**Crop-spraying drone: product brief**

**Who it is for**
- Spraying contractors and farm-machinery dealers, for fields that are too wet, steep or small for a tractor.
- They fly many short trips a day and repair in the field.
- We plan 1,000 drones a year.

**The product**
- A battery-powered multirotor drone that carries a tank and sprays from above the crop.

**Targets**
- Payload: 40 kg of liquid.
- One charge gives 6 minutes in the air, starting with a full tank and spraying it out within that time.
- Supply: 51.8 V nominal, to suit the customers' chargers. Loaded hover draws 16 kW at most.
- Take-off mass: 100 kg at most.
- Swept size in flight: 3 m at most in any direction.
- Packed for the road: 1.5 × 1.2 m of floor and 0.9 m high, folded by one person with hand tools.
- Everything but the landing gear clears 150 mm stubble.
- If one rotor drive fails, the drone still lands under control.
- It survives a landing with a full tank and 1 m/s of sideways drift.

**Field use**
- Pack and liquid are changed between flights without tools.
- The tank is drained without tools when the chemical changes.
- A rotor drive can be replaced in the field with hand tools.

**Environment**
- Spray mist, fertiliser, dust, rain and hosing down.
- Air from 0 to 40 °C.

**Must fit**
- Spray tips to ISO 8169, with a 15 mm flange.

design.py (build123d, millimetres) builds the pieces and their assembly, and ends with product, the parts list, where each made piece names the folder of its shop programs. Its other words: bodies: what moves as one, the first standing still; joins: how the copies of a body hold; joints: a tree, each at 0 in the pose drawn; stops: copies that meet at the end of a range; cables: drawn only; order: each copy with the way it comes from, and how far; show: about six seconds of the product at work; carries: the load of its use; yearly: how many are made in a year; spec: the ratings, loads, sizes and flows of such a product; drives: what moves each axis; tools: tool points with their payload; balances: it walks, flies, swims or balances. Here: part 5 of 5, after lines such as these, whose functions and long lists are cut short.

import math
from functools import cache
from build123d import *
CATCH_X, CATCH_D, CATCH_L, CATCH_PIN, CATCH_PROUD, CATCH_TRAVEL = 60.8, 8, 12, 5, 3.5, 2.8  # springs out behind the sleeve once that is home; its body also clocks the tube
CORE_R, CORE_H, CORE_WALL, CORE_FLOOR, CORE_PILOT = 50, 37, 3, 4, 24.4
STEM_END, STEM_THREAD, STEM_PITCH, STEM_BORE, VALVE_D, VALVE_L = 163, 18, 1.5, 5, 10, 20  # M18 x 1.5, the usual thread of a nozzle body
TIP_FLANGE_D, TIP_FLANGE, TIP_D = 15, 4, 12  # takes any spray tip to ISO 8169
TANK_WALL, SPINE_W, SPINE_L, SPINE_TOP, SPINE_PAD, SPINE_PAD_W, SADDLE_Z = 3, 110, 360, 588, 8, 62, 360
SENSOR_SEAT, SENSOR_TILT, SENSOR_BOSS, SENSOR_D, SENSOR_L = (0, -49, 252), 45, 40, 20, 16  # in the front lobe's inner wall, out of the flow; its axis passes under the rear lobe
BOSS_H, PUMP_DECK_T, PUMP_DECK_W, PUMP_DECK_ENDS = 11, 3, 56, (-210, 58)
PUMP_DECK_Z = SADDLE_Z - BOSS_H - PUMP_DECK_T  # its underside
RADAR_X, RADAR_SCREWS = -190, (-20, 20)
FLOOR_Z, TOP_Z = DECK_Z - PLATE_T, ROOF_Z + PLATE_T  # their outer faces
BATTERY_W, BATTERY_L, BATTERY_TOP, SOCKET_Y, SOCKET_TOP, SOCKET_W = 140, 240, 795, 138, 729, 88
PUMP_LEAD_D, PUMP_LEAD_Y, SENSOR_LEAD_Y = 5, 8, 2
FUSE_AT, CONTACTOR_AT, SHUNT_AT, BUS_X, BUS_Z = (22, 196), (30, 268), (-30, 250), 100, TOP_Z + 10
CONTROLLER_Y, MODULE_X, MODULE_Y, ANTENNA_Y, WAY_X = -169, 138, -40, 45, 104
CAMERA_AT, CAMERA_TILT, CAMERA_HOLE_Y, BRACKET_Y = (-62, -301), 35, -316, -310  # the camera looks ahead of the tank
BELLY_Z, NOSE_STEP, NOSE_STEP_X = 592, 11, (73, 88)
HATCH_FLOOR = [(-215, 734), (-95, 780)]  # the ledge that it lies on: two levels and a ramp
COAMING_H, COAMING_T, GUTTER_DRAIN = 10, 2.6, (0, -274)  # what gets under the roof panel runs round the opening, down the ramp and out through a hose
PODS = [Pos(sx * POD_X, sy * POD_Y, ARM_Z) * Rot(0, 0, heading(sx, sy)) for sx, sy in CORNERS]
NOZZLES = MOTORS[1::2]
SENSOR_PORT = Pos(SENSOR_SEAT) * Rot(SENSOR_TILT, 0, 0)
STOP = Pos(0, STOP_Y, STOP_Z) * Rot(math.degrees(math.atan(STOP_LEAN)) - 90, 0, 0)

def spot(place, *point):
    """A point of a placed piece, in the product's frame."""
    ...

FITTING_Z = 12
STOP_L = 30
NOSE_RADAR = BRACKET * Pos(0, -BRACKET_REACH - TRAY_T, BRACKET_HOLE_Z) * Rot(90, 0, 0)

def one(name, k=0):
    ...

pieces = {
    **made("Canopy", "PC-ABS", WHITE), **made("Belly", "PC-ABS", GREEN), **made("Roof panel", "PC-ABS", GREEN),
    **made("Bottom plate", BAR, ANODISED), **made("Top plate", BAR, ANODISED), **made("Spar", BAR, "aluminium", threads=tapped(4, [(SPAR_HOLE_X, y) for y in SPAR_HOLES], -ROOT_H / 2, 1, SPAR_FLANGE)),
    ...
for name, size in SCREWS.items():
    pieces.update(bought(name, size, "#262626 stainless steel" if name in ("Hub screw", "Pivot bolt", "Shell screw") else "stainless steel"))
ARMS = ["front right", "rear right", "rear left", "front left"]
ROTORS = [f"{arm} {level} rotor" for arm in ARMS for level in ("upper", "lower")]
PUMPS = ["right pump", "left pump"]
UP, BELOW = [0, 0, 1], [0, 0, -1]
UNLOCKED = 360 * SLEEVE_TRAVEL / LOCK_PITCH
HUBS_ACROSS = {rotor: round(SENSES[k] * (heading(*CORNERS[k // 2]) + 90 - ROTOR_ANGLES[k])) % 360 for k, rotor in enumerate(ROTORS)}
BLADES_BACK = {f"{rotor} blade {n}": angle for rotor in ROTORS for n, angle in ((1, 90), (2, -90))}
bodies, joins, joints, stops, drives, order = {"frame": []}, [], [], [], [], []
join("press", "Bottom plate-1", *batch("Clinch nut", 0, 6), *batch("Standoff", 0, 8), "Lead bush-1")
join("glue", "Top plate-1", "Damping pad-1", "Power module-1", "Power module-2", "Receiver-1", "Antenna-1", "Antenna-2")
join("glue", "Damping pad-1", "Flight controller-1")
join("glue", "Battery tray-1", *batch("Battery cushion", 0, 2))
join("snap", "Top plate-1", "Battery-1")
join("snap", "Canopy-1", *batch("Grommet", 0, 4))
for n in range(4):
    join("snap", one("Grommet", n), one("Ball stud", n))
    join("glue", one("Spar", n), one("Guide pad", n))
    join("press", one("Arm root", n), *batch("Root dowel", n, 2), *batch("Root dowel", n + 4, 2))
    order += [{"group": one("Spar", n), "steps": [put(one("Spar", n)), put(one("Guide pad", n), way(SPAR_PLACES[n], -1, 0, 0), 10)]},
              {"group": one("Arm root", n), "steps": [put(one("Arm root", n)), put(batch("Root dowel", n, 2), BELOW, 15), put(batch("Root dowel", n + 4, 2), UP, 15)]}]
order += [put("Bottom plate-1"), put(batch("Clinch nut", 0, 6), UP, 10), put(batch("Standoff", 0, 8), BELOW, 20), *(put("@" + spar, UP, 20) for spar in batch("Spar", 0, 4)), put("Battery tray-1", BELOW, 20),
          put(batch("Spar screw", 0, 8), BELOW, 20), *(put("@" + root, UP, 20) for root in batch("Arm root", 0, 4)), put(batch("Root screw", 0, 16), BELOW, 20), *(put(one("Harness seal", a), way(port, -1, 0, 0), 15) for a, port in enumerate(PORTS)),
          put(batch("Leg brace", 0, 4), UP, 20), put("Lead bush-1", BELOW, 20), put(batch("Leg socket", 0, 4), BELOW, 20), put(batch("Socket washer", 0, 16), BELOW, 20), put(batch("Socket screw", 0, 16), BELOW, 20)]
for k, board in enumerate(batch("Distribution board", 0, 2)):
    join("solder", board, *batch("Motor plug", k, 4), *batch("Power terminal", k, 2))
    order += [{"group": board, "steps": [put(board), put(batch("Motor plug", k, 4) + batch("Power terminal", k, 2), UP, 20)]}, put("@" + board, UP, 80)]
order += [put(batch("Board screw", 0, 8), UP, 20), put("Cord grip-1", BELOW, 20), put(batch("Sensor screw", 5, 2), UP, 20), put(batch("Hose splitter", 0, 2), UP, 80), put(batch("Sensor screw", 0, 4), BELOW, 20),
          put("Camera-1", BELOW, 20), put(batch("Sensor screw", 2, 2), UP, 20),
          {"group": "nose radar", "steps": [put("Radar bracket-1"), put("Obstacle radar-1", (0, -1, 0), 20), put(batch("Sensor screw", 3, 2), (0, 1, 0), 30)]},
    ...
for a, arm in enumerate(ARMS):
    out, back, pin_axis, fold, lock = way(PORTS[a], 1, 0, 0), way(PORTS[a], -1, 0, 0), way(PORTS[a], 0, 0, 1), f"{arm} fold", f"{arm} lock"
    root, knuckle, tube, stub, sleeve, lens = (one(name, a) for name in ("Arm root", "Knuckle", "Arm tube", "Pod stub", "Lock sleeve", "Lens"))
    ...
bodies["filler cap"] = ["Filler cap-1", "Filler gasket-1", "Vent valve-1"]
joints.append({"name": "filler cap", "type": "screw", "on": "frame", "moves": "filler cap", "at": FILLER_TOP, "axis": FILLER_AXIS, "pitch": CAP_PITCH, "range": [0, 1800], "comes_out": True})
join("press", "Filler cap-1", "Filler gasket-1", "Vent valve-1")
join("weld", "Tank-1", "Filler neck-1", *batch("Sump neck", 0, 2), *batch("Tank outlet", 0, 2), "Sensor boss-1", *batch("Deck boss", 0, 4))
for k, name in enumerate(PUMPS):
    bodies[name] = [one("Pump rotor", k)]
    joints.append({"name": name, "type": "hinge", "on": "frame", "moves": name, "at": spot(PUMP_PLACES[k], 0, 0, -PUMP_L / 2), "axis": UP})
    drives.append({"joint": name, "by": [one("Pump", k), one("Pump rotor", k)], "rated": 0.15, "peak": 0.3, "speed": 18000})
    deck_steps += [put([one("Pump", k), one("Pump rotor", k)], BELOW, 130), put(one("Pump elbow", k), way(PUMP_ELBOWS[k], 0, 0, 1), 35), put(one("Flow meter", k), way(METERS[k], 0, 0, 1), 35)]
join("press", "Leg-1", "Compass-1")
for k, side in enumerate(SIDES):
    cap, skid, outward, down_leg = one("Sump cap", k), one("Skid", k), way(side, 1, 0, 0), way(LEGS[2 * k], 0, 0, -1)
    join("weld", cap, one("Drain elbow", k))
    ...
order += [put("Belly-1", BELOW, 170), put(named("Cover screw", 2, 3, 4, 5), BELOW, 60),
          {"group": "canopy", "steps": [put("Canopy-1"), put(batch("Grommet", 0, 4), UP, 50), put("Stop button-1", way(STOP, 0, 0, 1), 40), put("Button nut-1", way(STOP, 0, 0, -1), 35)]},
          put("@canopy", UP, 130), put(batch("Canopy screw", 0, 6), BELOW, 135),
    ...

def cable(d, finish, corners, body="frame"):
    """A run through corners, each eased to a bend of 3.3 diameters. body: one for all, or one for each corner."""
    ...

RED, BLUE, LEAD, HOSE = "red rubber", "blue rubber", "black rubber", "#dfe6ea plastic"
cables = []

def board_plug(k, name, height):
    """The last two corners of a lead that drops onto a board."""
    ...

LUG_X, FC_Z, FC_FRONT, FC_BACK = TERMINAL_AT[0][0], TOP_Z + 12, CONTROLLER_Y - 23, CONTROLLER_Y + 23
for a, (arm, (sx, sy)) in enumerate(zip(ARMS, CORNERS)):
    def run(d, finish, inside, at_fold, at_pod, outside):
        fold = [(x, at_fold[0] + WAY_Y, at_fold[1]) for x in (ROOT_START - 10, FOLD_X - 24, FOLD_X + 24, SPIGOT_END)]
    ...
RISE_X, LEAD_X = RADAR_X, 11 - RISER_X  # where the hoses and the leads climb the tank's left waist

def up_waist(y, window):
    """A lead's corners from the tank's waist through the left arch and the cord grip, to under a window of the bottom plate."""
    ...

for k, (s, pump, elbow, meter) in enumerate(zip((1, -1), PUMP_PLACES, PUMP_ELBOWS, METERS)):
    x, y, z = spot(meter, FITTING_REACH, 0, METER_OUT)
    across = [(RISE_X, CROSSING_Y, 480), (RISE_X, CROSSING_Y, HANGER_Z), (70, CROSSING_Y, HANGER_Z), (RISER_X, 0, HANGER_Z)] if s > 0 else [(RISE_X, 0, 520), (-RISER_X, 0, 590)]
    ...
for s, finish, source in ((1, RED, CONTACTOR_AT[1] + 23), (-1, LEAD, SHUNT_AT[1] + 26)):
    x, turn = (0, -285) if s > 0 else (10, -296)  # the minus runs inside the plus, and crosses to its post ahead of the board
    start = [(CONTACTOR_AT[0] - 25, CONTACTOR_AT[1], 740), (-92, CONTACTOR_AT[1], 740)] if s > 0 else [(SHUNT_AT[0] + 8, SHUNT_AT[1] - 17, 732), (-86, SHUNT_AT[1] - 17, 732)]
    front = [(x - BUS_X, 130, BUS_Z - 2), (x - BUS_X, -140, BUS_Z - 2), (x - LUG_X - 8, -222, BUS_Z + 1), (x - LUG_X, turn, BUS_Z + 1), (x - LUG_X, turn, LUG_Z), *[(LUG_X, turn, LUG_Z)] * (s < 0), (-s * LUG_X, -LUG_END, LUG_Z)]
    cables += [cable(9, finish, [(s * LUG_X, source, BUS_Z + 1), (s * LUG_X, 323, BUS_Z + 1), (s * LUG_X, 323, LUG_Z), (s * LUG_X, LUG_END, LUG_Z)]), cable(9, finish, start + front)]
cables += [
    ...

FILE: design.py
    cable(3, BLUE, [(-SOCKET_W / 2, SOCKET_Y, 720), (-80, SOCKET_Y, 720), (-80, 0, 734), (-80, -125, 738), (-20, -160, 742), (-20, -160, TOP_Z + 21)]),  # the pack's data
    cable(4, BLUE, [*board_plug(0, "link", 699)[::-1], (-WAY_X, 170, 700), (-WAY_X, -170, 700), *board_plug(1, "link", 699)]),
    cable(4, BLUE, [(0, FC_FRONT, FC_Z), *board_plug(1, "bus", FC_Z)]),

    cable(3, BLUE, [(RADAR_X - 19, 0, PUMP_DECK_Z - 6), (RADAR_X - 32, 0, PUMP_DECK_Z - 6), (RADAR_X - 32, 0, 365), (LEAD_X - 6, SENSOR_LEAD_Y, 420), *up_waist(SENSOR_LEAD_Y, 25), (-WAY_X, 25, 690), (-WAY_X + 6, 130, 690),
                    (-70, 185, 690), *board_plug(0, "bus", 690)]),
    cable(3, BLUE, [*(spot(SENSOR_PORT, x, 0, -BOSS_H - SENSOR_L / 2) for x in (SENSOR_D / 2, 24)), (62, -33, 290), (62, -33, SADDLE_Z - 6), (30, -SENSOR_LEAD_Y, SADDLE_Z - 6),
                    (LEAD_X - 6, -SENSOR_LEAD_Y, SADDLE_Z - 6), *up_waist(-SENSOR_LEAD_Y, -25), (-WAY_X, -25, 690), (-WAY_X + 6, -130, 690),
                    (-62, -200, 692), (-28, -216, 700), (-28, -216, FC_Z), (-28, FC_FRONT, FC_Z)]),
    cable(3, BLUE, [(14, FC_FRONT, FC_Z), (14, -265, FC_Z), (14, -333, 702), spot(NOSE_RADAR, 14, 19, 6)]),
    cable(3, BLUE, [(CAMERA_AT[0], CAMERA_AT[1] + 10, 631), (CAMERA_AT[0], -280, 631), (-16, -266, 631), (-16, -266, FC_Z), (-16, FC_FRONT, FC_Z)]),
    cable(3, RED, [spot(STOP, -4, 0, -STOP_L), (-4, 301, 725), (-4, 301, 756), (-70, 250, 762), (-108, 130, 735), (-108, -20, 735), (-MODULE_X, -50, 738), (-MODULE_X, -50, TOP_Z + 14)]),
    cable(3, RED, [spot(STOP, 7, 0, -STOP_L), (12, CONTACTOR_AT[1] + 23, 724)]),
    cable(3, LEAD, [(CONTACTOR_AT[0] - 25, SHUNT_AT[1] + 6, BUS_Z), (SHUNT_AT[0] + 22, SHUNT_AT[1] + 6, BUS_Z)]),  # minus of the contactor's coil
    cable(10, HOSE, [(*GUTTER_DRAIN, HATCH_FLOOR[0][1] - 14), (*GUTTER_DRAIN, BELLY_Z + 6)]),
]
for s in (1, -1):  # power module and receiver, and the satellite receivers, to the flight controller
    cables += [cable(4, BLUE, [(s * 146, MODULE_Y - 30, 716), (s * 146, -90, 716), (s * 125, -135, 728), (s * 62, -178, 728), (s * 50, -178, FC_Z + 3), (s * 35, -178, FC_Z + 3)]),
               cable(3, LEAD, [(s * MODULE_X, ANTENNA_Y - 5, 715), (s * MODULE_X, 16, 715), (s * 164, -2, 715), (s * 164, -80, 724), (s * 110, -118, 733), (s * 60, -158, 731), (s * 35, -158, 727)])]

SHOW_SPIN = 10 * 360
product = {
    "name": "Coaxial eight-rotor spraying drone", "yearly": 1000, "pieces": pieces, "bodies": bodies, "joins": joins, "joints": joints, "stops": stops, "drives": drives, "cables": cables, "order": order,
    "balances": True,
    "tools": [{"on": "Tank-1", "at": [0, 0, 400], "payload_kg": 40}],
    "carries": [{"on": ["Tank-1"], "newtons": 400}],
    "show": [
        {"move": {**dict.fromkeys(ROTORS, 540), **dict.fromkeys(PUMPS, 360)}, "seconds": 1},
        {"move": {**dict.fromkeys(ROTORS, SHOW_SPIN), **dict.fromkeys(PUMPS, 2880)}, "light": True, "seconds": 2.5, "steady": True},
        {"move": {**{rotor: SHOW_SPIN + angle for rotor, angle in HUBS_ACROSS.items()}, **{f"{arm} catch": CATCH_TRAVEL for arm in ARMS}}, "seconds": 0.5},
        {"move": {**BLADES_BACK, **{f"{arm} lock": UNLOCKED for arm in ARMS}}, "seconds": 1},
        {"move": {f"{arm} fold": 90 for arm in ARMS}, "seconds": 1.5},
    ],
    # Loaded to 88 kg, it hovers at 3,230 rpm and 5.6 N m a rotor, and is under the rated torque once 1.5 litres are sprayed; 4,500 rpm takes 10.8 N m and lifts 1.9 times that weight. The tank holds 43 litres.
    "spec": {"grams": 44000, "volts": 51.8, "watts": 16000, "run_hours": 0.1,
             "flows": [{"of": "water", "bar": 3, "in": spot(nozzle, 0, 0, FITTING_Z + 1), "out": spot(nozzle, 0, 0, STEM_END + TIP_FLANGE + 5), "bore": 1.5} for nozzle in NOZZLES],
             "loads": [{"on": one("Pod core", 2 * a), "newtons": 500, "way": UP, "at": spot(PODS[a], 0, 0, CORE_H)} for a in range(4)]},
}
